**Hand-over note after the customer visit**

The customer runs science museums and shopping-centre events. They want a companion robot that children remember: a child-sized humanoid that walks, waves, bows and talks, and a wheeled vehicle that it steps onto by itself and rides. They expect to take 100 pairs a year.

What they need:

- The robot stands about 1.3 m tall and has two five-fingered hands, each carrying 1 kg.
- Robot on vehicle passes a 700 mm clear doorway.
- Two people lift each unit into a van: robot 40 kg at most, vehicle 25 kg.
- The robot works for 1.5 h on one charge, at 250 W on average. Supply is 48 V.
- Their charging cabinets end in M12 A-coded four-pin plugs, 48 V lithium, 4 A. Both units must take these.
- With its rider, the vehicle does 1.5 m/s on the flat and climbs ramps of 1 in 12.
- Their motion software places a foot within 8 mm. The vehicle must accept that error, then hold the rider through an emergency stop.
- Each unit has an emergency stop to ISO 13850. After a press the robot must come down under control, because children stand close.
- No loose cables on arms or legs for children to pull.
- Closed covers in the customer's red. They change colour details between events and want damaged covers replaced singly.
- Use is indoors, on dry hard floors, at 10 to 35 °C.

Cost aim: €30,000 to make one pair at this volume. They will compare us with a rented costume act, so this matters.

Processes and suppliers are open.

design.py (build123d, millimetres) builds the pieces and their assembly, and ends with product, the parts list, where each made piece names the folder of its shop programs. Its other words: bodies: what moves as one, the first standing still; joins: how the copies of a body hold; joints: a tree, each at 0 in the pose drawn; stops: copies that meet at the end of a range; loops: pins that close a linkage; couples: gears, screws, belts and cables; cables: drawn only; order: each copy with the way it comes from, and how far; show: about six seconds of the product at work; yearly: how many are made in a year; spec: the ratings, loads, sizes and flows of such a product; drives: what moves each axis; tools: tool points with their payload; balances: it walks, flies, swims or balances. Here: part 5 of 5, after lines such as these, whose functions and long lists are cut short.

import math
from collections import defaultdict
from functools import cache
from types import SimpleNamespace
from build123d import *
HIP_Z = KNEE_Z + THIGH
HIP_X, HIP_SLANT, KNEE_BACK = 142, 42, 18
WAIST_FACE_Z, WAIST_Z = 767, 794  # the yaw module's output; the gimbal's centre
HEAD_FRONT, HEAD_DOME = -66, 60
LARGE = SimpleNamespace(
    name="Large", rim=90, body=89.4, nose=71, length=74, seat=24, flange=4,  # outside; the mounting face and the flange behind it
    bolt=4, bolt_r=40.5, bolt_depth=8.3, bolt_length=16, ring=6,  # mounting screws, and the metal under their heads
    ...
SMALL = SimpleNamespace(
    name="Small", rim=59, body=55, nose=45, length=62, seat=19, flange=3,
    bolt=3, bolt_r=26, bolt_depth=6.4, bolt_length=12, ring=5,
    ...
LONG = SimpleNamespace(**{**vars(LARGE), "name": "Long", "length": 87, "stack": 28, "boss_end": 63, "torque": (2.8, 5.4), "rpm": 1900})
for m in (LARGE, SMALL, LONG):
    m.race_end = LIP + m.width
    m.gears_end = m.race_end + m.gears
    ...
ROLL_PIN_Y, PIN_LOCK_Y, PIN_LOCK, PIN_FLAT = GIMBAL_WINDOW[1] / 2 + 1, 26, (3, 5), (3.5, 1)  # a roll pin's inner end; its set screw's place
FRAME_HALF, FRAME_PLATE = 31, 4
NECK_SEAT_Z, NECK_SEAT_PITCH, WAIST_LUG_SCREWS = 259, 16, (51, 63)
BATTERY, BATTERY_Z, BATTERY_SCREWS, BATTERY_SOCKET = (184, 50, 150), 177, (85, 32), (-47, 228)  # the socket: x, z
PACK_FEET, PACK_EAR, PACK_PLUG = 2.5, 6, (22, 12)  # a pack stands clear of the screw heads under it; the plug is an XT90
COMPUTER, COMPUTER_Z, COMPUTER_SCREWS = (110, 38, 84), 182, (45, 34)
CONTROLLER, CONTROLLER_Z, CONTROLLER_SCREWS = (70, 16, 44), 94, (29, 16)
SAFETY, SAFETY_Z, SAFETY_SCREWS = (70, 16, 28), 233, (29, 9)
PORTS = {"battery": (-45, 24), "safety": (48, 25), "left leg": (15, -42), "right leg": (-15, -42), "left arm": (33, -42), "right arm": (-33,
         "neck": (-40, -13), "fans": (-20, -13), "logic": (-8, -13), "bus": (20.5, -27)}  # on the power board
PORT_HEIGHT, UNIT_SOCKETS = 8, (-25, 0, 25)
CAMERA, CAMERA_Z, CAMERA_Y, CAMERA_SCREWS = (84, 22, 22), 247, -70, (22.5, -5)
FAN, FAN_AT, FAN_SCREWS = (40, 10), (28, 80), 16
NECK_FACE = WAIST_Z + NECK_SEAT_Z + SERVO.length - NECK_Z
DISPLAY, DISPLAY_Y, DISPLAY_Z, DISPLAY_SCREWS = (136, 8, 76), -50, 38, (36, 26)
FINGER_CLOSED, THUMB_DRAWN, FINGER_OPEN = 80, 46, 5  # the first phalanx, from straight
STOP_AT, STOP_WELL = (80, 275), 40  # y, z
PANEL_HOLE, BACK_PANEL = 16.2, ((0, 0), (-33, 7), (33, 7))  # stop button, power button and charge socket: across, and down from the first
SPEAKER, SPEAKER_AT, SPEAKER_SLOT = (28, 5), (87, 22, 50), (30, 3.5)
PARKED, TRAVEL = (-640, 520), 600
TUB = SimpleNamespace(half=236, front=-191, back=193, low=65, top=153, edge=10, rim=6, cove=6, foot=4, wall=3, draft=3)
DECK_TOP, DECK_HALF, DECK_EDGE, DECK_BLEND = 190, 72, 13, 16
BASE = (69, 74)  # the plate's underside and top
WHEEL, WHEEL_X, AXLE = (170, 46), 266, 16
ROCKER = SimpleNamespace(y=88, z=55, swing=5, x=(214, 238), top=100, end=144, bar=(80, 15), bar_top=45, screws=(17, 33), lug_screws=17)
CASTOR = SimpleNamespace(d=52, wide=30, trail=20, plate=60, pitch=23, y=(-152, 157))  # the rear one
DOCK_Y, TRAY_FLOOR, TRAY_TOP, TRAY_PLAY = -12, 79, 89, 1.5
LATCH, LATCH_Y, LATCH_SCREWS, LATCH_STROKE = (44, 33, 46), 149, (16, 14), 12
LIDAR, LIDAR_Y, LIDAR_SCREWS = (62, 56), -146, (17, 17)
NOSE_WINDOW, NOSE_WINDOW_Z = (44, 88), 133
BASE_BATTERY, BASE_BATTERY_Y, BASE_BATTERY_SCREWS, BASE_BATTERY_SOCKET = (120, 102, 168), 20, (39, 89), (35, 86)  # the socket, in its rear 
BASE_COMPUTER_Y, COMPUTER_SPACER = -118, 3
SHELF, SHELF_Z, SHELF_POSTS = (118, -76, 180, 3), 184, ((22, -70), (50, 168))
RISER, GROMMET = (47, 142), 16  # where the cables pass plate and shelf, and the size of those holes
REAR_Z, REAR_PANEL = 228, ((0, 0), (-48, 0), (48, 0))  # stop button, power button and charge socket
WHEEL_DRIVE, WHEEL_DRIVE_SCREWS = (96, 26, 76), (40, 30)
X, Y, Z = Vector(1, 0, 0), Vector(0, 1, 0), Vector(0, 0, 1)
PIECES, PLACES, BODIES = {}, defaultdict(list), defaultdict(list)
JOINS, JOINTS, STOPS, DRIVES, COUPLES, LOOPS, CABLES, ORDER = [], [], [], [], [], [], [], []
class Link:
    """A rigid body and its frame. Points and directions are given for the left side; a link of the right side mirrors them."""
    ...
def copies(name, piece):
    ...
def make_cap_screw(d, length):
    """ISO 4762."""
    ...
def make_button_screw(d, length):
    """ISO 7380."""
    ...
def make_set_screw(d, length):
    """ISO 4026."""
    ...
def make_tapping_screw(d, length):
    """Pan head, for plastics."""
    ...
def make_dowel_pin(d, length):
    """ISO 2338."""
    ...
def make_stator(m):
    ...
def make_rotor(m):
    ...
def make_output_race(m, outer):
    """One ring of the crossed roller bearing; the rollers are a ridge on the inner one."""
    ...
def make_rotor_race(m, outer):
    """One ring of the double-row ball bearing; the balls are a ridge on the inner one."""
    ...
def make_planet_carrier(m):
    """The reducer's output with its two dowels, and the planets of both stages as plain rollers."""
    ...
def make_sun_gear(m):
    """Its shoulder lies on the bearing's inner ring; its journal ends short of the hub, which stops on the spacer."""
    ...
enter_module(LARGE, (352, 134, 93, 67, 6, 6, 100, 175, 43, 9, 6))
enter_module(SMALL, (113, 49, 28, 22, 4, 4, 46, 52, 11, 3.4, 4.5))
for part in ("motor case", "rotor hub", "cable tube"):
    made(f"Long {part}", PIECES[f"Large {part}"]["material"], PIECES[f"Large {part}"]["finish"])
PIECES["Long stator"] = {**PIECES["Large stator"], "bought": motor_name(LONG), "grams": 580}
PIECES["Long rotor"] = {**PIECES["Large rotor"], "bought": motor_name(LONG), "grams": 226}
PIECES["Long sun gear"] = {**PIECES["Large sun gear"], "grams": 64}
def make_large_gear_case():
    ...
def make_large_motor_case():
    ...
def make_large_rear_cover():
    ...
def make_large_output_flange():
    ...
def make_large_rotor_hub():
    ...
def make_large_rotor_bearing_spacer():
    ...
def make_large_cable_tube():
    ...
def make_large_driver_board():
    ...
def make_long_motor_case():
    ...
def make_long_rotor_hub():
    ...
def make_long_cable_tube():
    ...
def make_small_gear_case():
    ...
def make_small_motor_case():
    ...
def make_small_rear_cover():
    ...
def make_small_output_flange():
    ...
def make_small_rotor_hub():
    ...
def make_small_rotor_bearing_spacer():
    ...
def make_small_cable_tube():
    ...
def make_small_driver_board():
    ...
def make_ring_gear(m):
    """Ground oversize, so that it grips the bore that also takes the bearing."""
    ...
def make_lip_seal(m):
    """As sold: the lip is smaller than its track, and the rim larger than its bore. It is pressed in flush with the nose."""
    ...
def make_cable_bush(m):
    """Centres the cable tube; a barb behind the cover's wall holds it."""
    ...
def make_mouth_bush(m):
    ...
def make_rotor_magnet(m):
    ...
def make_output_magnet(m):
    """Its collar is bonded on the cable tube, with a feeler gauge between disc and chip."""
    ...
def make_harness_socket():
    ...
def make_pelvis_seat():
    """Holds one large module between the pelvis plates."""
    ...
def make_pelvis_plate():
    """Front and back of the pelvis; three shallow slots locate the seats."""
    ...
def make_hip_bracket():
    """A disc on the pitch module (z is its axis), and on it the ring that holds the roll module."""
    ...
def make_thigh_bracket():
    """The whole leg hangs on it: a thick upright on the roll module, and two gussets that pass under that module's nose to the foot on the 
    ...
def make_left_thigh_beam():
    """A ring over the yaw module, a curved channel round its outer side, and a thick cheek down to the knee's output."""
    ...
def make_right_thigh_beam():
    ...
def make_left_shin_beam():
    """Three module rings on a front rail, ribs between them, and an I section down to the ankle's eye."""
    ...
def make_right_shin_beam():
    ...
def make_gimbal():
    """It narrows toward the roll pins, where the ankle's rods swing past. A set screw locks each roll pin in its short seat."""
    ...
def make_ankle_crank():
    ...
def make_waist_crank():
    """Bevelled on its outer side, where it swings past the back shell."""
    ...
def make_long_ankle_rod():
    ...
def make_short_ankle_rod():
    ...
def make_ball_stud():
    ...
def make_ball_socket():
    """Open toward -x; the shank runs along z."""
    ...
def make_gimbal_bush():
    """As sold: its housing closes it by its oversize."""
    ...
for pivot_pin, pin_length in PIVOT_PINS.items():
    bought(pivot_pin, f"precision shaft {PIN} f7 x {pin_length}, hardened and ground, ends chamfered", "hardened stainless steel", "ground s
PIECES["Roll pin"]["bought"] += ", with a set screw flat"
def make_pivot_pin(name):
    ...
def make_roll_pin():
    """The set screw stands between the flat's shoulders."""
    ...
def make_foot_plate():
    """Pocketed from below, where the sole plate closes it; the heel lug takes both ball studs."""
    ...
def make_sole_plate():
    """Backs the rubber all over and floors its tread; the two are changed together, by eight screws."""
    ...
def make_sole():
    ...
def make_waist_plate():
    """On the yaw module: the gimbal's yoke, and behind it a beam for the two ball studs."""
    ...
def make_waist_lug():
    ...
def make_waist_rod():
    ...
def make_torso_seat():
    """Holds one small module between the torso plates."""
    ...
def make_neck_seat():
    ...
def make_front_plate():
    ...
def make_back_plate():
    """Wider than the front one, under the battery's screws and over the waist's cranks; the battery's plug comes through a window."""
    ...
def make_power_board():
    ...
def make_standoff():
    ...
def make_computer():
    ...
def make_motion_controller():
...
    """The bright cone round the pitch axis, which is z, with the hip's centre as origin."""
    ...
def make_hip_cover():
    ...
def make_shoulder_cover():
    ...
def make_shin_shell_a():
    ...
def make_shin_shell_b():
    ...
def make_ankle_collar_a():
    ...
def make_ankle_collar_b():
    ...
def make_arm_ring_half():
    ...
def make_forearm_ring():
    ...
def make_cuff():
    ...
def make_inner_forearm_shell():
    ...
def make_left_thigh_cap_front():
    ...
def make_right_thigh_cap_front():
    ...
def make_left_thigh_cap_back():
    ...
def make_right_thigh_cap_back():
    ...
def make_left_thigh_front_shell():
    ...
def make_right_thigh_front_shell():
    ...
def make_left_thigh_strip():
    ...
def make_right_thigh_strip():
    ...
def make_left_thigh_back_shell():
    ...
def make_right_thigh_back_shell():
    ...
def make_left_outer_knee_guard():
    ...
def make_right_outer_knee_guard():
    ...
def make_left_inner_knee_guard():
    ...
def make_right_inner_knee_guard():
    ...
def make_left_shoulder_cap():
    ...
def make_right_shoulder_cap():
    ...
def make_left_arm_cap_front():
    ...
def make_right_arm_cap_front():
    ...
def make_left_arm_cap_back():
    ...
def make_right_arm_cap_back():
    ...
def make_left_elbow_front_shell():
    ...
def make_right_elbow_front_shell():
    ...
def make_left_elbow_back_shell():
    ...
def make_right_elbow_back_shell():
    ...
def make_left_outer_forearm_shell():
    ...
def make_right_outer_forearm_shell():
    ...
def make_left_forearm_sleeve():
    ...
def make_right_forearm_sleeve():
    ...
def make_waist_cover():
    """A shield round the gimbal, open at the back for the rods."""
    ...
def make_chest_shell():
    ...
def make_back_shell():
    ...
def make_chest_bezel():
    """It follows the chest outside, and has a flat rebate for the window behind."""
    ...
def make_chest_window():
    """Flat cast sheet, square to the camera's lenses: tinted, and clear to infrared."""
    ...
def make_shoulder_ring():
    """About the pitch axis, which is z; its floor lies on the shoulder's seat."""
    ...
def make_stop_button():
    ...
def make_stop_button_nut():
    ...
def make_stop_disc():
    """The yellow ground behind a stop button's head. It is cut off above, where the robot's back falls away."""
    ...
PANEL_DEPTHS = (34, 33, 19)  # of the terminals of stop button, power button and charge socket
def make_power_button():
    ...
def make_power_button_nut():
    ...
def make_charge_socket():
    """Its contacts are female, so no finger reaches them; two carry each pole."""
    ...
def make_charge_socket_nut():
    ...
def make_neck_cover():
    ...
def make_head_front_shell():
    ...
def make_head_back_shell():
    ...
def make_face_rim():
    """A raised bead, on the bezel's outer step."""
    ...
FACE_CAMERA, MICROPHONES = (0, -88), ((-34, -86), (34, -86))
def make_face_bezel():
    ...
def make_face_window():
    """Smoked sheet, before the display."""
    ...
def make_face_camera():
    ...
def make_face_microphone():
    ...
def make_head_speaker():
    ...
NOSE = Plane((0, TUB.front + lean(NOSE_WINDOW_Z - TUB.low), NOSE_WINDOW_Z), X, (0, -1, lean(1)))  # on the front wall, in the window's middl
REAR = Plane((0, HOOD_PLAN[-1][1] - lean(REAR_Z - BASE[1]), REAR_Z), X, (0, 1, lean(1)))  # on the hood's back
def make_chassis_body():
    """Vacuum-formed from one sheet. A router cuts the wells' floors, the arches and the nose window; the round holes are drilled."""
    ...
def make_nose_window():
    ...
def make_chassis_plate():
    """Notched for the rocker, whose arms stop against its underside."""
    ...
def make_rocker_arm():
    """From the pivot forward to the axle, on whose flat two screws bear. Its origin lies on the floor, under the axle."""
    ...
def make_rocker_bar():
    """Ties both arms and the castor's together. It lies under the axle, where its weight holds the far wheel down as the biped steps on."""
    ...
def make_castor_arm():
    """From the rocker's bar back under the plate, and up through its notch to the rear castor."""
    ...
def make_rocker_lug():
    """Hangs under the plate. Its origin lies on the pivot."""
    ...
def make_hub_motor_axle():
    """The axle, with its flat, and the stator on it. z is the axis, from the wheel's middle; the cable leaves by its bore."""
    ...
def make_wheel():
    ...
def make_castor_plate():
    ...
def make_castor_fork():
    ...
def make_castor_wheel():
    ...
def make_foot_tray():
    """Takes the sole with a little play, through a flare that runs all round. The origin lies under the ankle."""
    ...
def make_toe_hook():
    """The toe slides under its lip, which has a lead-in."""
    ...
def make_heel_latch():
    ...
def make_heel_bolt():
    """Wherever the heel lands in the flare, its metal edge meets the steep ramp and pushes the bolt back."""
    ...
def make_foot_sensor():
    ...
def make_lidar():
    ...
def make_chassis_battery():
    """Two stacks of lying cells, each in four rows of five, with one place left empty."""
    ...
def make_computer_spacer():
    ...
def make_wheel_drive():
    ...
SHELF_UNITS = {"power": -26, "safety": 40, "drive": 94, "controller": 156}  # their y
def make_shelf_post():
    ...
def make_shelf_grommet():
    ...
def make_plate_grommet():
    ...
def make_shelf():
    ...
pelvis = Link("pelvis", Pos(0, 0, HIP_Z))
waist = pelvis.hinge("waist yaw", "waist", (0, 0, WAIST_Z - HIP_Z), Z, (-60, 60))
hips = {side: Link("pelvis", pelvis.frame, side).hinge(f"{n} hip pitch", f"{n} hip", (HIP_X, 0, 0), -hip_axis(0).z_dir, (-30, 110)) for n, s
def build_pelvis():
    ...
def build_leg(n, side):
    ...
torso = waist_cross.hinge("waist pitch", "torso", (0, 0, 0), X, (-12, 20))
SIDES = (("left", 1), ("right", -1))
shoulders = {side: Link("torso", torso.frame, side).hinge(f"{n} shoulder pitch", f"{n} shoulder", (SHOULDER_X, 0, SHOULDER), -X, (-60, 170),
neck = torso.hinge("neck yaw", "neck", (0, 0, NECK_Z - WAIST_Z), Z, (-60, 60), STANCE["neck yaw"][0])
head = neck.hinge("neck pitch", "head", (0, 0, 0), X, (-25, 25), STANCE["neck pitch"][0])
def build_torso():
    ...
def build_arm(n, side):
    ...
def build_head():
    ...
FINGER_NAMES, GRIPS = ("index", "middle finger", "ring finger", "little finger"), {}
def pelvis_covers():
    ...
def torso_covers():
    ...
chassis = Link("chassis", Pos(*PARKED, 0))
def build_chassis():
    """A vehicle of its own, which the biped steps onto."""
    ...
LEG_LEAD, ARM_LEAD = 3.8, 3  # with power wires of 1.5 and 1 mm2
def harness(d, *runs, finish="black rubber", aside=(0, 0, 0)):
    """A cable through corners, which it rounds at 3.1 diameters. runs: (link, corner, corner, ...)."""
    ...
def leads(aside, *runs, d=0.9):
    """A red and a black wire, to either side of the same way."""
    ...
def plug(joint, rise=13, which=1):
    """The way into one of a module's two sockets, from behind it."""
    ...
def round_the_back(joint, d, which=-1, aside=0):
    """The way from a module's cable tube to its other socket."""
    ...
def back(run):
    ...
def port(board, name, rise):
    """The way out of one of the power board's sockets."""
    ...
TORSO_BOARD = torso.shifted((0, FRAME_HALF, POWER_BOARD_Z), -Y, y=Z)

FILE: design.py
def torso_harness():
    low, high = COMPUTER_Z - COMPUTER[2] / 2, COMPUTER_Z + COMPUTER[2] / 2
    front, near = (-FRAME_HALF - FRAME_PLATE - unit[1] + 4 for unit in (COMPUTER, CONTROLLER))
    left, _, right = UNIT_SOCKETS[::-1]
    x, z = BATTERY_SOCKET
    leads((2.1, 0, 0), (torso, (x, FRAME_HALF + FRAME_PLATE + PACK_FEET + 5, z), (x, -10, z)), back(port(TORSO_BOARD, "battery", 23.4)), d=4)
    # Each leg has its own lead; both pass the waist side by side, and the left one serves the waist's yaw on its way
    d, under = LEG_LEAD, WAIST_FACE_Z - HIP_Z - LARGE.length
    for n, side in SIDES:
        x = side * (d / 2 + 0.05)
        way = port(TORSO_BOARD, f"{n} leg", 28), (torso, (side * 13, -14, 84), (side * 13, 17, 44), (x, 17, 15)), (waist, (x, 17, -7.3), (x, 0, -17.8))
        if side > 0:
            harness(d, *way, round_the_back("waist yaw", d, 1, x))
            harness(d, back(plug("waist yaw", 13, -1)), plug("left hip pitch", 14))
        else:
            harness(d, *way, (pelvis, (x, 0, under + 10), (x, 0, under - 8)), plug("right hip pitch", 12))
        leads((1.25, 0, 0.5 * side), port(TORSO_BOARD, "fans", 14), (torso, (side * 7, 0, 118), (side * 9, 29.3, 100), (side * FAN_AT[0], 29.3, FAN_AT[1]), (side * FAN_AT[0], FRAME_HALF + FRAME_PLATE, FAN_AT[1])))
    harness(ARM_LEAD, port(TORSO_BOARD, "waist", 17), plug("left waist crank", 19))
    harness(ARM_LEAD, back(plug("left waist crank", 10, -1)), plug("right waist crank", 10, -1))
    y, reach = FRAME_HALF - SAFETY[1] + 4, SAFETY[2] / 2 - 4
    harness(3, port(TORSO_BOARD, "safety", 12), (torso, (PORTS["safety"][0], 1, SAFETY_Z - reach), (left, 1, SAFETY_Z - reach), (left, y + 3, SAFETY_Z - reach)))
    harness(2, (torso, (0, y + 3, SAFETY_Z - reach), (0, -6, SAFETY_Z - reach), (left - 4, -24, SAFETY_Z - reach - 6), (left - 4, -24, low - 12), (left - 4, near, low - 12),
                (left - 4, near, CONTROLLER_Z + CONTROLLER[2] / 2 - 7)))  # the stop signal, to the motion controller
    harness(3, (torso, (left + 2, y, SAFETY_Z + reach - 3), (left + 2, y, STOP_AT[1]), (0, 32, STOP_AT[1]), (0, STOP_AT[0] - PANEL_DEPTHS[0], STOP_AT[1])))
    y, z, top = STOP_AT[0], STOP_AT[1] - BACK_PANEL[1][1], BATTERY_Z + BATTERY[2] / 2
    (button, _), (socket, _) = BACK_PANEL[1:]
    leads((0.7, 0.7, 0), (torso, (button, y - PANEL_DEPTHS[1], z), (button, 41, z), (button, 41, top + 5), (40, 44, top + 5), (40, 44, top)))
    harness(3, (torso, (socket, y - PANEL_DEPTHS[2], z), (socket, 51, z), (socket - 20, 51, top + 10), (-22, 51, top + 10), (-22, 51, top)))
    harness(3, port(TORSO_BOARD, "logic", 24), (torso, (left, -16, low - 10), (left, front, low - 10), (left, front, low + 7)))
    harness(3, port(TORSO_BOARD, "bus", 28), (torso, (right, -15, low - 12), (right, near, low - 12), (right, near, CONTROLLER_Z + CONTROLLER[2] / 2 - 7)))
    harness(3, (torso, (0, front, low + 7), (0, front, low - 12), (0, near, low - 12), (0, near, CONTROLLER_Z + CONTROLLER[2] / 2 - 7)))
    harness(2, (torso, (0, CAMERA_Y, CAMERA_Z), (0, CAMERA_Y + 12, CAMERA_Z), (0, front, high + 6), (0, front, high - 7)))
    harness(2, port(TORSO_BOARD, "neck", 32), (torso, (1.6, -19, 224), (1.6, 0, 240), (1.6, 0, NECK_SEAT_Z + 4)))
    harness(2, (torso, (1.6, 0, NECK_SEAT_Z + 4), (1.6, 0, NECK_SEAT_Z + 30)), (neck, (0, 1.6, NECK_FACE), (0, 1.6, -50), (-14, 18, -36), (-22, 21, -15), (-35, 14, -3), (-35, 0, 0), (-NECK_SIDE + 3, 0, 0)))
    harness(2.5, (torso, (right, front, low + 7), (right, front, low - 9), (right + 8, -22, low - 9), (-12, -22, 215), (-1.4, 0, 238), (-1.4, 0, NECK_SEAT_Z + 30)),
            (neck, (0, -1.4, NECK_FACE), (0, -1.4, -48), (0, -26, -26)), (head, (0, -28, 30), (0, DISPLAY_Y, 30)))
    top, hub = DISPLAY_Z + DISPLAY[2] / 2, DISPLAY_Y - DISPLAY[1] / 2
    x, y = FACE_CAMERA
    harness(1, (head, (x, hub, top), (x, hub, -y), (x, HEAD_FRONT + 2.8, -y)))
    for x, y in MICROPHONES:
        leads(head.way(X), (head, (x, hub, top), (x, hub, -y), (x, HEAD_FRONT - 0.5, -y)))
    for s in (1, -1):
        x, y, z = SPEAKER_AT
        leads(head.way(Z), (head, (s * 56, DISPLAY_Y, z), (s * 56, y, z), (s * (x + 3 - SPEAKER[1]), y, z)))


def chassis_harness():
    board, top = chassis.shifted((0, SHELF_UNITS["power"], SHELF_Z + SHELF[3]), y=-Y), SHELF_Z + SHELF[3]
    (x, y), safety, drive, brain, under = RISER, SHELF_UNITS["safety"], SHELF_UNITS["drive"], SHELF_UNITS["controller"], BASE[0] - 9
    reach, near, terminal, socket = WHEEL_DRIVE[2] / 2 - 4, CONTROLLER[2] / 2 - 4, top + WHEEL_DRIVE[1] - 7, top + CONTROLLER[1] - 7
    # The battery's leads leave its rear end, and pass beside the shelf
    across, level, end, beside = BASE_BATTERY_SOCKET[0], BASE[1] + BASE_BATTERY_SOCKET[1], BASE_BATTERY_Y + BASE_BATTERY[2] / 2, SHELF[0] / 2 + 11
    leads((2.1, 2.1, 0), (chassis, (across, end - 3, level), (across, end + 18, level), (beside, end + 18, level), (beside, end + 18, top + 45), (45, 70, top + 45)), back(port(board, "battery", 27.4)), d=4)
    stop, button, socket_end = (REAR.from_local_coords((*p, -depth)) for p, depth in zip(REAR_PANEL, PANEL_DEPTHS))
    leads((0.5, 0.5, 0), (chassis, button, button - Y * 4, (-beside, button.Y - 4, button.Z), (-beside, end + 18, level), (-across, end + 18, level), (-across, end, level)))
    harness(3, (chassis, socket_end, socket_end - Y * 11, (beside, socket_end.Y - 11, socket_end.Z), (beside, end + 36, level - 16), (across, end + 20, level - 16), (across, end, level - 16)))
    harness(3, (chassis, stop, stop - Y * 14, (0, safety + 10, top + 45), (0, safety + 10, socket)))
    harness(3, port(board, "safety", 34), (chassis, (-25, safety - 10, top + 52), (-25, safety - 10, socket)))
    harness(2, (chassis, (25, safety + 10, socket), (25, safety + 10, top + 34), (25, drive - reach + 3, top + 34), (25, drive - reach + 3, terminal)))  # the stop signal, to the wheel drive
    harness(2, (chassis, (-21.5, safety + 10, socket), (-21.5, safety + 10, top + 32), (-21.5, brain - near, top + 32), (-21.5, brain - near, socket)))  # the same, and the mode, to the motion controller
    harness(4, port(board, "left leg", 28), (chassis, (-25, drive - reach, top + 46), (-25, drive - reach, terminal)))
    harness(3, port(board, "logic", 40), (chassis, (-25, brain + near, top + 58), (-25, brain + near, socket)))
    harness(2, (chassis, (0, drive + reach, terminal), (0, drive + reach, top + 32), (0, brain + near, top + 26), (0, brain + near, socket)))
    gap, inlet, front = SHELF[1] - 2.5, BASE[1] + COMPUTER_SPACER + COMPUTER[1] - 7, BASE_COMPUTER_Y - COMPUTER[2] / 2 + 4
    harness(2.5, port(board, "logic", 42), (chassis, (0, gap, top + 60), (0, gap, inlet)))
    harness(2.5, (chassis, (25, gap, inlet), (25, gap, top + 64), (25, brain + near, top + 64), (25, brain + near, socket)))
    harness(2.5, (chassis, (0, LIDAR_Y, DECK_TOP), (0, LIDAR_Y, DECK_TOP - 17), (-25, front, inlet + 25), (-25, front, inlet)))
    harness(2.5, (chassis, (0, NOSE.origin.Y + TUB.wall + CAMERA[1] + 0.6, NOSE_WINDOW_Z + 22), (0, front + 8, NOSE_WINDOW_Z + 22), (25, front, inlet + 25), (25, front, inlet)))
    for _, side in SIDES:
        link, arm, axle = Link(chassis.name, chassis.frame, side), Link("rocker", chassis.frame, side), ROCKER.x[0] - 6.4
        harness(4, (arm, (ROCKER.x[1], 0, WHEEL[0] / 2), (axle, 0, WHEEL[0] / 2), (axle, 0, under)),
                (link, (x + 2, y - 2, under), (x + 2, y - 2, top + 42), (25, drive + reach, top + 42), (25, drive + reach, terminal)))
        harness(2, (link, (HIP_X, DOCK_Y + 15, BASE[1] - 4), (HIP_X, DOCK_Y + 15, under), (x - 2.5, y - 1, under), (x - 2.5, y - 1, top + 31), (x - 2.5, safety - 10, top + 31), (3, safety - 10, top + 31), (3, safety - 10, socket)))
        harness(2, (link, (HIP_X - LATCH[0] / 2, DOCK_Y + LATCH_Y, TRAY_TOP), (x + 14, DOCK_Y + LATCH_Y, TRAY_TOP), (x, y + 3, TRAY_TOP), (x, y + 3, top + 24), (25, brain - near, top + 24), (25, brain - near, socket)))


build_pelvis()
for leg in SIDES:
    build_leg(*leg)
pelvis_covers()
build_torso()
for arm in SIDES:
    build_arm(*arm)
torso_covers()
build_head()
torso_harness()
build_chassis()
chassis_harness()


if __name__ == "__main__":
    assembly = Compound(children=[
        *copies("Pelvis plate", make_pelvis_plate()),  # Pelvis plate
        *copies("Pelvis seat", make_pelvis_seat()),  # Pelvis seat
        *copies("Large gear case", make_large_gear_case()),  # Large gear case
        *copies("Large motor case", make_large_motor_case()),  # Large motor case
        *copies("Large rear cover", make_large_rear_cover()),  # Large rear cover
        *copies("Large cable bush", make_cable_bush(LARGE)),  # Large cable bush
        *copies("Large ring gear", make_ring_gear(LARGE)),  # Large ring gear
        *copies("Large stator", make_stator(LARGE)),  # Large stator
        *copies("Large seal", make_lip_seal(LARGE)),  # Large seal
        *copies("Large output bearing outer ring", make_output_race(LARGE, True)),  # Large output bearing outer ring
        *copies("Large rotor bearing outer ring", make_rotor_race(LARGE, True)),  # Large rotor bearing outer ring
        *copies("Large output flange", make_large_output_flange()),  # Large output flange
        *copies("Large planet carrier", make_planet_carrier(LARGE)),  # Large planet carrier
        *copies("Large output bearing inner ring", make_output_race(LARGE, False)),  # Large output bearing inner ring
        *copies("Large cable tube", make_large_cable_tube()),  # Large cable tube
        *copies("Large mouth bush", make_mouth_bush(LARGE)),  # Large mouth bush
        *copies("Large output encoder magnet", make_output_magnet(LARGE)),  # Large output encoder magnet
        *copies("Large sun gear", make_sun_gear(LARGE)),  # Large sun gear
        *copies("Large rotor hub", make_large_rotor_hub()),  # Large rotor hub
        *copies("Large rotor", make_rotor(LARGE)),  # Large rotor
        *copies("Large rotor bearing inner ring", make_rotor_race(LARGE, False)),  # Large rotor bearing inner ring
        *copies("Large rotor bearing spacer", make_large_rotor_bearing_spacer()),  # Large rotor bearing spacer
        *copies("Large rotor encoder magnet", make_rotor_magnet(LARGE)),  # Large rotor encoder magnet
        *copies("Large driver board", make_large_driver_board()),  # Large driver board
        *copies("Large case pin", make_dowel_pin(*LARGE.case_pin)),  # Large case pin
        *copies("Long motor case", make_long_motor_case()),  # Long motor case
        *copies("Long stator", make_stator(LONG)),  # Long stator
        *copies("Long rotor", make_rotor(LONG)),  # Long rotor
        *copies("Long rotor hub", make_long_rotor_hub()),  # Long rotor hub
        *copies("Long sun gear", make_sun_gear(LONG)),  # Long sun gear
        *copies("Long cable tube", make_long_cable_tube()),  # Long cable tube
        *copies("Harness socket", make_harness_socket()),  # Harness socket
        *copies("Hip ring", make_hip_ring()),  # Hip ring
        *copies("Hip bracket", make_hip_bracket()),  # Hip bracket
        *copies("Left thigh beam", make_left_thigh_beam()),  # Left thigh beam
        *copies("Thigh bracket", make_thigh_bracket()),  # Thigh bracket
        *copies("Left shin beam", make_left_shin_beam()),  # Left shin beam
        *copies("Small gear case", make_small_gear_case()),  # Small gear case
        *copies("Small motor case", make_small_motor_case()),  # Small motor case
        *copies("Small rear cover", make_small_rear_cover()),  # Small rear cover
        *copies("Small cable bush", make_cable_bush(SMALL)),  # Small cable bush
        *copies("Small ring gear", make_ring_gear(SMALL)),  # Small ring gear
        *copies("Small stator", make_stator(SMALL)),  # Small stator
        *copies("Small seal", make_lip_seal(SMALL)),  # Small seal
        *copies("Small output bearing outer ring", make_output_race(SMALL, True)),  # Small output bearing outer ring
        *copies("Small rotor bearing outer ring", make_rotor_race(SMALL, True)),  # Small rotor bearing outer ring
        *copies("Small output flange", make_small_output_flange()),  # Small output flange
        *copies("Small planet carrier", make_planet_carrier(SMALL)),  # Small planet carrier
        *copies("Small output bearing inner ring", make_output_race(SMALL, False)),  # Small output bearing inner ring
        *copies("Small cable tube", make_small_cable_tube()),  # Small cable tube
        *copies("Small mouth bush", make_mouth_bush(SMALL)),  # Small mouth bush
        *copies("Small output encoder magnet", make_output_magnet(SMALL)),  # Small output encoder magnet
        *copies("Small sun gear", make_sun_gear(SMALL)),  # Small sun gear
        *copies("Small rotor hub", make_small_rotor_hub()),  # Small rotor hub
        *copies("Small rotor", make_rotor(SMALL)),  # Small rotor
        *copies("Small rotor bearing inner ring", make_rotor_race(SMALL, False)),  # Small rotor bearing inner ring
        *copies("Small rotor bearing spacer", make_small_rotor_bearing_spacer()),  # Small rotor bearing spacer
        *copies("Small rotor encoder magnet", make_rotor_magnet(SMALL)),  # Small rotor encoder magnet
        *copies("Small driver board", make_small_driver_board()),  # Small driver board
        *copies("Small case pin", make_dowel_pin(*SMALL.case_pin)),  # Small case pin
        *copies("Gimbal bush", make_gimbal_bush()),  # Gimbal bush
        *copies("Gimbal", make_gimbal()),  # Gimbal
        *copies("Pitch pin", make_pivot_pin("Pitch pin")),  # Pitch pin
        *copies("Foot plate", make_foot_plate()),  # Foot plate
        *copies("Sole plate", make_sole_plate()),  # Sole plate
        *copies("Sole", make_sole()),  # Sole
        *copies("Roll pin", make_roll_pin()),  # Roll pin
        *copies("Ankle crank", make_ankle_crank()),  # Ankle crank
        *copies("Long ankle rod", make_long_ankle_rod()),  # Long ankle rod
        *copies("Ball stud", make_ball_stud()),  # Ball stud
        *copies("Ball socket", make_ball_socket()),  # Ball socket
        *copies("Short ankle rod", make_short_ankle_rod()),  # Short ankle rod
        *copies("Shin shell A", make_shin_shell_a()),  # Shin shell A
        *copies("Ankle collar A", make_ankle_collar_a()),  # Ankle collar A
        *copies("Shin shell B", make_shin_shell_b()),  # Shin shell B
        *copies("Ankle collar B", make_ankle_collar_b()),  # Ankle collar B
        *copies("Left outer knee guard", make_left_outer_knee_guard()),  # Left outer knee guard
        *copies("Left inner knee guard", make_left_inner_knee_guard()),  # Left inner knee guard
        *copies("Left thigh front shell", make_left_thigh_front_shell()),  # Left thigh front shell
        *copies("Left thigh strip", make_left_thigh_strip()),  # Left thigh strip
        *copies("Left thigh back shell", make_left_thigh_back_shell()),  # Left thigh back shell
        *copies("Hip cover", make_hip_cover()),  # Hip cover
        *copies("Left thigh cap front", make_left_thigh_cap_front()),  # Left thigh cap front
        *copies("Left thigh cap back", make_left_thigh_cap_back()),  # Left thigh cap back
        *copies("Right thigh beam", make_right_thigh_beam()),  # Right thigh beam
        *copies("Right shin beam", make_right_shin_beam()),  # Right shin beam
        *copies("Right outer knee guard", make_right_outer_knee_guard()),  # Right outer knee guard
        *copies("Right inner knee guard", make_right_inner_knee_guard()),  # Right inner knee guard
        *copies("Right thigh front shell", make_right_thigh_front_shell()),  # Right thigh front shell
        *copies("Right thigh strip", make_right_thigh_strip()),  # Right thigh strip
        *copies("Right thigh back shell", make_right_thigh_back_shell()),  # Right thigh back shell

        *copies("Right thigh cap front", make_right_thigh_cap_front()),  # Right thigh cap front
        *copies("Right thigh cap back", make_right_thigh_cap_back()),  # Right thigh cap back
        *copies("Pelvis back shell", make_pelvis_back_shell()),  # Pelvis back shell
        *copies("Pelvis front shell", make_pelvis_front_shell()),  # Pelvis front shell
        *copies("Pelvis insert", make_pelvis_insert()),  # Pelvis insert
        *copies("Waist plate", make_waist_plate()),  # Waist plate
        *copies("Back plate", make_back_plate()),  # Back plate
        *copies("Standoff", make_standoff()),  # Standoff
        *copies("Power board", make_power_board()),  # Power board
        *copies("Safety unit", make_safety_unit()),  # Safety unit
        *copies("Waist lug", make_waist_lug()),  # Waist lug
        *copies("Torso seat", make_torso_seat()),  # Torso seat
        *copies("Neck seat", make_neck_seat()),  # Neck seat
        *copies("Servo case", make_servo_case()),  # Servo case
        *copies("Servo output", make_servo_output()),  # Servo output
        *copies("Front plate", make_front_plate()),  # Front plate
        *copies("Computer", make_computer()),  # Computer
        *copies("Motion controller", make_motion_controller()),  # Motion controller
        *copies("Camera spacer", make_camera_spacer()),  # Camera spacer
        *copies("Depth camera", make_depth_camera()),  # Depth camera
        *copies("Fan", make_fan()),  # Fan
        *copies("Waist crank", make_waist_crank()),  # Waist crank
        *copies("Waist rod", make_waist_rod()),  # Waist rod
        *copies("Battery", make_battery()),  # Battery
        *copies("Left shoulder cap", make_left_shoulder_cap()),  # Left shoulder cap
        *copies("Shoulder ring", make_shoulder_ring()),  # Shoulder ring
        *copies("Shoulder bracket", make_shoulder_bracket()),  # Shoulder bracket
        *copies("Elbow beam", make_elbow_beam()),  # Elbow beam
        *copies("Arm bracket", make_arm_bracket()),  # Arm bracket
        *copies("Forearm beam", make_forearm_beam()),  # Forearm beam
        *copies("Wrist post", make_wrist_post()),  # Wrist post
        *copies("Left outer forearm shell", make_left_outer_forearm_shell()),  # Left outer forearm shell
        *copies("Inner forearm shell", make_inner_forearm_shell()),  # Inner forearm shell
        *copies("Left forearm sleeve", make_left_forearm_sleeve()),  # Left forearm sleeve
        *copies("Forearm ring", make_forearm_ring()),  # Forearm ring
        *copies("Cuff", make_cuff()),  # Cuff
        *copies("Left palm", make_left_palm()),  # Left palm
        *copies("Finger servo case", make_finger_servo_case()),  # Finger servo case
        *copies("Finger servo shaft", make_finger_servo_shaft()),  # Finger servo shaft
        *copies("First phalanx", make_first_phalanx()),  # First phalanx
        *copies("Second phalanx", make_second_phalanx()),  # Second phalanx
        *copies("Fingertip", make_fingertip()),  # Fingertip
        *copies("Finger link", make_finger_link()),  # Finger link
        *copies("Finger pin", make_finger_pin()),  # Finger pin
        *copies("Link pin", make_link_pin()),  # Link pin
        *copies("Hand board", make_hand_board()),  # Hand board
        *copies("Hand back", make_hand_back()),  # Hand back
        *copies("Left elbow front shell", make_left_elbow_front_shell()),  # Left elbow front shell
        *copies("Arm ring half", make_arm_ring_half()),  # Arm ring half
        *copies("Left elbow back shell", make_left_elbow_back_shell()),  # Left elbow back shell
        *copies("Shoulder cover", make_shoulder_cover()),  # Shoulder cover
        *copies("Left arm cap front", make_left_arm_cap_front()),  # Left arm cap front
        *copies("Left arm cap back", make_left_arm_cap_back()),  # Left arm cap back
        *copies("Right shoulder cap", make_right_shoulder_cap()),  # Right shoulder cap
        *copies("Right outer forearm shell", make_right_outer_forearm_shell()),  # Right outer forearm shell
        *copies("Right forearm sleeve", make_right_forearm_sleeve()),  # Right forearm sleeve
        *copies("Right palm", make_right_palm()),  # Right palm
        *copies("Right elbow front shell", make_right_elbow_front_shell()),  # Right elbow front shell
        *copies("Right elbow back shell", make_right_elbow_back_shell()),  # Right elbow back shell
        *copies("Right arm cap front", make_right_arm_cap_front()),  # Right arm cap front
        *copies("Right arm cap back", make_right_arm_cap_back()),  # Right arm cap back
        *copies("Waist cover", make_waist_cover()),  # Waist cover
        *copies("Back shell", make_back_shell()),  # Back shell
        *copies("Stop disc", make_stop_disc()),  # Stop disc
        *copies("Stop button", make_stop_button()),  # Stop button
        *copies("Stop button nut", make_stop_button_nut()),  # Stop button nut
        *copies("Power button", make_power_button()),  # Power button
        *copies("Power button nut", make_power_button_nut()),  # Power button nut
        *copies("Charge socket", make_charge_socket()),  # Charge socket
        *copies("Charge socket nut", make_charge_socket_nut()),  # Charge socket nut
        *copies("Chest shell", make_chest_shell()),  # Chest shell
        *copies("Chest bezel", make_chest_bezel()),  # Chest bezel
        *copies("Chest window", make_chest_window()),  # Chest window
        *copies("Neck bracket", make_neck_bracket()),  # Neck bracket
        *copies("Neck cover", make_neck_cover()),  # Neck cover
        *copies("Head carrier", make_head_carrier()),  # Head carrier
        *copies("Display", make_display()),  # Display
        *copies("Head back shell", make_head_back_shell()),  # Head back shell
        *copies("Head speaker", make_head_speaker()),  # Head speaker
        *copies("Face bezel", make_face_bezel()),  # Face bezel
        *copies("Face window", make_face_window()),  # Face window
        *copies("Face camera", make_face_camera()),  # Face camera
        *copies("Face microphone", make_face_microphone()),  # Face microphone
        *copies("Face rim", make_face_rim()),  # Face rim
        *copies("Head front shell", make_head_front_shell()),  # Head front shell
        *copies("Chassis plate", make_chassis_plate()),  # Chassis plate
        *copies("Plate grommet", make_plate_grommet()),  # Plate grommet
        *copies("Castor plate", make_castor_plate()),  # Castor plate
        *copies("Castor fork", make_castor_fork()),  # Castor fork
        *copies("Castor wheel", make_castor_wheel()),  # Castor wheel
        *copies("Rocker bar", make_rocker_bar()),  # Rocker bar
        *copies("Castor arm", make_castor_arm()),  # Castor arm
        *copies("Rocker arm", make_rocker_arm()),  # Rocker arm
        *copies("Rocker lug", make_rocker_lug()),  # Rocker lug
        *copies("Rocker pin", make_pivot_pin("Rocker pin")),  # Rocker pin
        *copies("Hub motor axle", make_hub_motor_axle()),  # Hub motor axle
        *copies("Wheel", make_wheel()),  # Wheel
        *copies("Foot tray", make_foot_tray()),  # Foot tray
        *copies("Foot sensor", make_foot_sensor()),  # Foot sensor
        *copies("Toe hook", make_toe_hook()),  # Toe hook
        *copies("Heel latch", make_heel_latch()),  # Heel latch
        *copies("Heel bolt", make_heel_bolt()),  # Heel bolt
        *copies("Chassis battery", make_chassis_battery()),  # Chassis battery
        *copies("Computer spacer", make_computer_spacer()),  # Computer spacer
        *copies("Shelf post", make_shelf_post()),  # Shelf post
        *copies("Shelf", make_shelf()),  # Shelf
        *copies("Shelf grommet", make_shelf_grommet()),  # Shelf grommet
        *copies("Wheel drive", make_wheel_drive()),  # Wheel drive
        *copies("Chassis body", make_chassis_body()),  # Chassis body
        *copies("Lidar", make_lidar()),  # Lidar
        *copies("Nose window", make_nose_window()),  # Nose window
        *copies("Screw M2x8", make_cap_screw(2, 8)),  # Screw M2x8
        *copies("Screw M3x10", make_cap_screw(3, 10)),  # Screw M3x10
        *copies("Screw M3x12", make_cap_screw(3, 12)),  # Screw M3x12
        *copies("Screw M3x14", make_cap_screw(3, 14)),  # Screw M3x14
        *copies("Screw M3x45", make_cap_screw(3, 45)),  # Screw M3x45
        *copies("Screw M3x6", make_cap_screw(3, 6)),  # Screw M3x6
        *copies("Screw M4x10", make_cap_screw(4, 10)),  # Screw M4x10
        *copies("Screw M4x16", make_cap_screw(4, 16)),  # Screw M4x16
        *copies("Screw M4x25", make_cap_screw(4, 25)),  # Screw M4x25
        *copies("Screw M6x10", make_cap_screw(6, 10)),  # Screw M6x10
        *copies("Screw M6x30", make_cap_screw(6, 30)),  # Screw M6x30
        *copies("Screw M6x35", make_cap_screw(6, 35)),  # Screw M6x35
        *copies("Screw button M3x10", make_button_screw(3, 10)),  # Screw button M3x10
        *copies("Screw button M3x6", make_button_screw(3, 6)),  # Screw button M3x6
        *copies("Screw button M3x8", make_button_screw(3, 8)),  # Screw button M3x8
        *copies("Screw button M4x10", make_button_screw(4, 10)),  # Screw button M4x10
        *copies("Screw button M4x12", make_button_screw(4, 12)),  # Screw button M4x12
        *copies("Screw button M4x20", make_button_screw(4, 20)),  # Screw button M4x20
        *copies("Screw button M4x8", make_button_screw(4, 8)),  # Screw button M4x8
        *copies("Screw button M5x12", make_button_screw(5, 12)),  # Screw button M5x12
        *copies("Screw button M5x25", make_button_screw(5, 25)),  # Screw button M5x25
        *copies("Screw button M5x8", make_button_screw(5, 8)),  # Screw button M5x8
        *copies("Screw set M3x5", make_set_screw(*PIN_LOCK)),  # Screw set M3x5
        *copies("Screw tapping 2.9x13", make_tapping_screw(2.9, 13)),  # Screw tapping 2.9x13
        *copies("Screw tapping 2.9x9.5", make_tapping_screw(2.9, 9.5)),  # Screw tapping 2.9x9.5
    ])

def stride(n, other, lift):
    return {f"{n} hip pitch": 56 * lift, f"{n} hip roll": -11 * lift, f"{n} thigh yaw": -34 * lift, f"{n} knee": 80 * lift, f"{n} ankle pitch": 14 * lift, f"{n} ankle roll": 6 * lift,
            f"{other} shoulder pitch": 45 * lift, f"{other} elbow": 45 * lift, "waist yaw": (14 if n == "left" else -14) * lift}


def hand_open(n, part):
    return {f"{n} thumb": (FINGER_OPEN - THUMB_DRAWN) * part, **{f"{n} {name}": (FINGER_OPEN - FINGER_CLOSED) * part for name in FINGER_NAMES}}


def driving(distance):
    turn = math.degrees(distance)
    return {"chassis travel": distance, "left wheel": turn / (WHEEL[0] / 2), "right wheel": turn / (WHEEL[0] / 2), "front castor": turn / (CASTOR.d / 2), "rear castor": turn / (CASTOR.d / 2)}


SHOW = [{"move": {**stride("left", "right", 1), "neck yaw": 33}, "seconds": 0.7}, {"move": stride("left", "right", 0), "seconds": 0.6},
        {"move": stride("right", "left", 1), "seconds": 0.7}, {"move": stride("right", "left", 0), "seconds": 0.6},
        {"move": {"right shoulder pitch": 80, "right shoulder roll": 35, "right arm yaw": -40, "right elbow": 60, "right forearm roll": 60, "neck yaw": -10, "waist roll": 6,
                  **hand_open("right", 1), **driving(TRAVEL / 2)}, "seconds": 1.1},
        {"move": {"right arm yaw": 10, "left shoulder pitch": 35, "left shoulder roll": 12, "left arm yaw": -25, "left elbow": 40, "left forearm roll": 70, "waist roll": 0,
                  **hand_open("left", 1), **driving(TRAVEL)}, "seconds": 1.1},
        {"move": {"waist pitch": 14, "waist yaw": -30, "neck pitch": 16, "right shoulder pitch": 30, "right elbow": 20, "left heel latch": LATCH_STROKE, "right heel latch": LATCH_STROKE}, "seconds": 1.2}]

product = {
    "name": "Dual-form companion humanoid",
    "yearly": 100,
    "balances": True,
    "pieces": PIECES,
    "bodies": {"pelvis": BODIES["pelvis"], **BODIES},
    "joins": JOINS,
    "joints": JOINTS,
    "stops": STOPS,
    "drives": DRIVES,
    "couples": COUPLES,
    "loops": LOOPS,
    # Biped, 48 V: the power button wakes the battery's protection board (45 A, 90 A for 1 s, with the pack's fuse), and the charge socket goes to its charge input (4 A).
    # Start: the safety unit's three timed outputs hold the power board's two contactors, in series, and its precharge relay; it reads the rail behind each contactor back.
    #   It closes K1, then K3, whose 4.7 ohm charge the drivers' 1.7 mF, and K2 once the rail has risen; then K3 opens. A rail that hasn't risen in 0.1 s opens all three.
    #   The converters of the drivers and hand boards stay off under 30 V.
    # Stop: the button's two closed contacts go to the safety unit. Its instant outputs go by cable to the motion controller's stop inputs, and on the chassis also to the wheel drive's quick stop:
    #   the biped lowers itself into a squat and the wheels brake at 1.2 m/s2, which takes 1.5 s from full speed. After 2 s the contactors open, whatever they do. The drivers come back idle.
    # Modes: the foot sensors go to the mode inputs of the chassis' safety unit. Only while a foot stands in a tray does it pair with the biped's by fail-safe radio; then either button, or a lost link,
    #   stops both, and the wheels stay off until the link stands. It signs off when both trays are empty, and both units start unpaired: the biped then walks by its own button alone, whatever the chassis does.
    # Motor rail, 48 V, behind the contactors; a chopper holds it under 58 V when the drives feed back. Each branch has its own fuse, and a CAN-FD pair from the motion controller:
    #   ports "left leg" and "right leg", 25 A each (20 A rms, 45 A for 1 s): hip pitch, hip roll, thigh yaw, knee, outer and inner ankle crank; the waist's yaw is first on the left one
    #   ports "left arm" and "right arm", 15 A each: shoulder pitch, shoulder roll, arm yaw, elbow, forearm servo, and the hand board, which makes 12 V 3 A for the five finger servos
    #   port "waist", 10 A: both waist cranks; port "neck", 3 A: both neck servos
    #   a module draws 8 A rated and 22 A at peak torque and full speed (long 13 and 25, small 4 and 10); the controller keeps each branch and the pack within their ratings
    #   each module has two sockets, in and out, and the last one's spare socket takes the bus's terminator; its motor, thermistor and two encoders go to the driver board inside it
    #   an arm's bus ends on the hand board, which has the terminator, a socket like the modules', and a 2 A fuse of its own
    #   the servos have their own drivers; no body joint has a brake
    # Logic rail, 12 V 5 A, from the power board's converter, with its own 3 A fuse ahead of the contactors: safety unit, contactor and relay coils, computer, motion controller and both fans; no drive of the biped.
    #   5 V, by USB from the computer: depth camera, and the display, whose hub and sound card serve camera, microphones and speakers.
    # Chassis, 48 V: its own battery, power button, charge socket, stop button, safety unit and power board, wired as the biped's. No power crosses the dock; the two controllers talk by radio.
    #   port "left leg", 25 A: wheel drive, and from it each hub motor with its encoder and its brake, which closes without power; the board's other ports stay spare
    #   under a rider the wheel drive keeps to 3 N m a wheel, which is 1.2 m/s2 on the flat, to half speed up slopes, which go to 1 in 12, and to 0.4 m/s before their upper edge and down them
    #   12 V: computer, and from it lidar and depth camera; safety unit, and from it the foot sensors; motion controller, and from it the heel latches, whose springs keep them shut through a stop.
    "cables": CABLES,
    "tools": [{"on": f"{n.title()} palm-1", "at": GRIPS[n], "payload_kg": 1} for n, _ in SIDES],
    "order": ORDER,
    "show": SHOW,
    "spec": {"grams": 50000, "volts": 48, "watts": 250, "run_hours": 1.5},
}
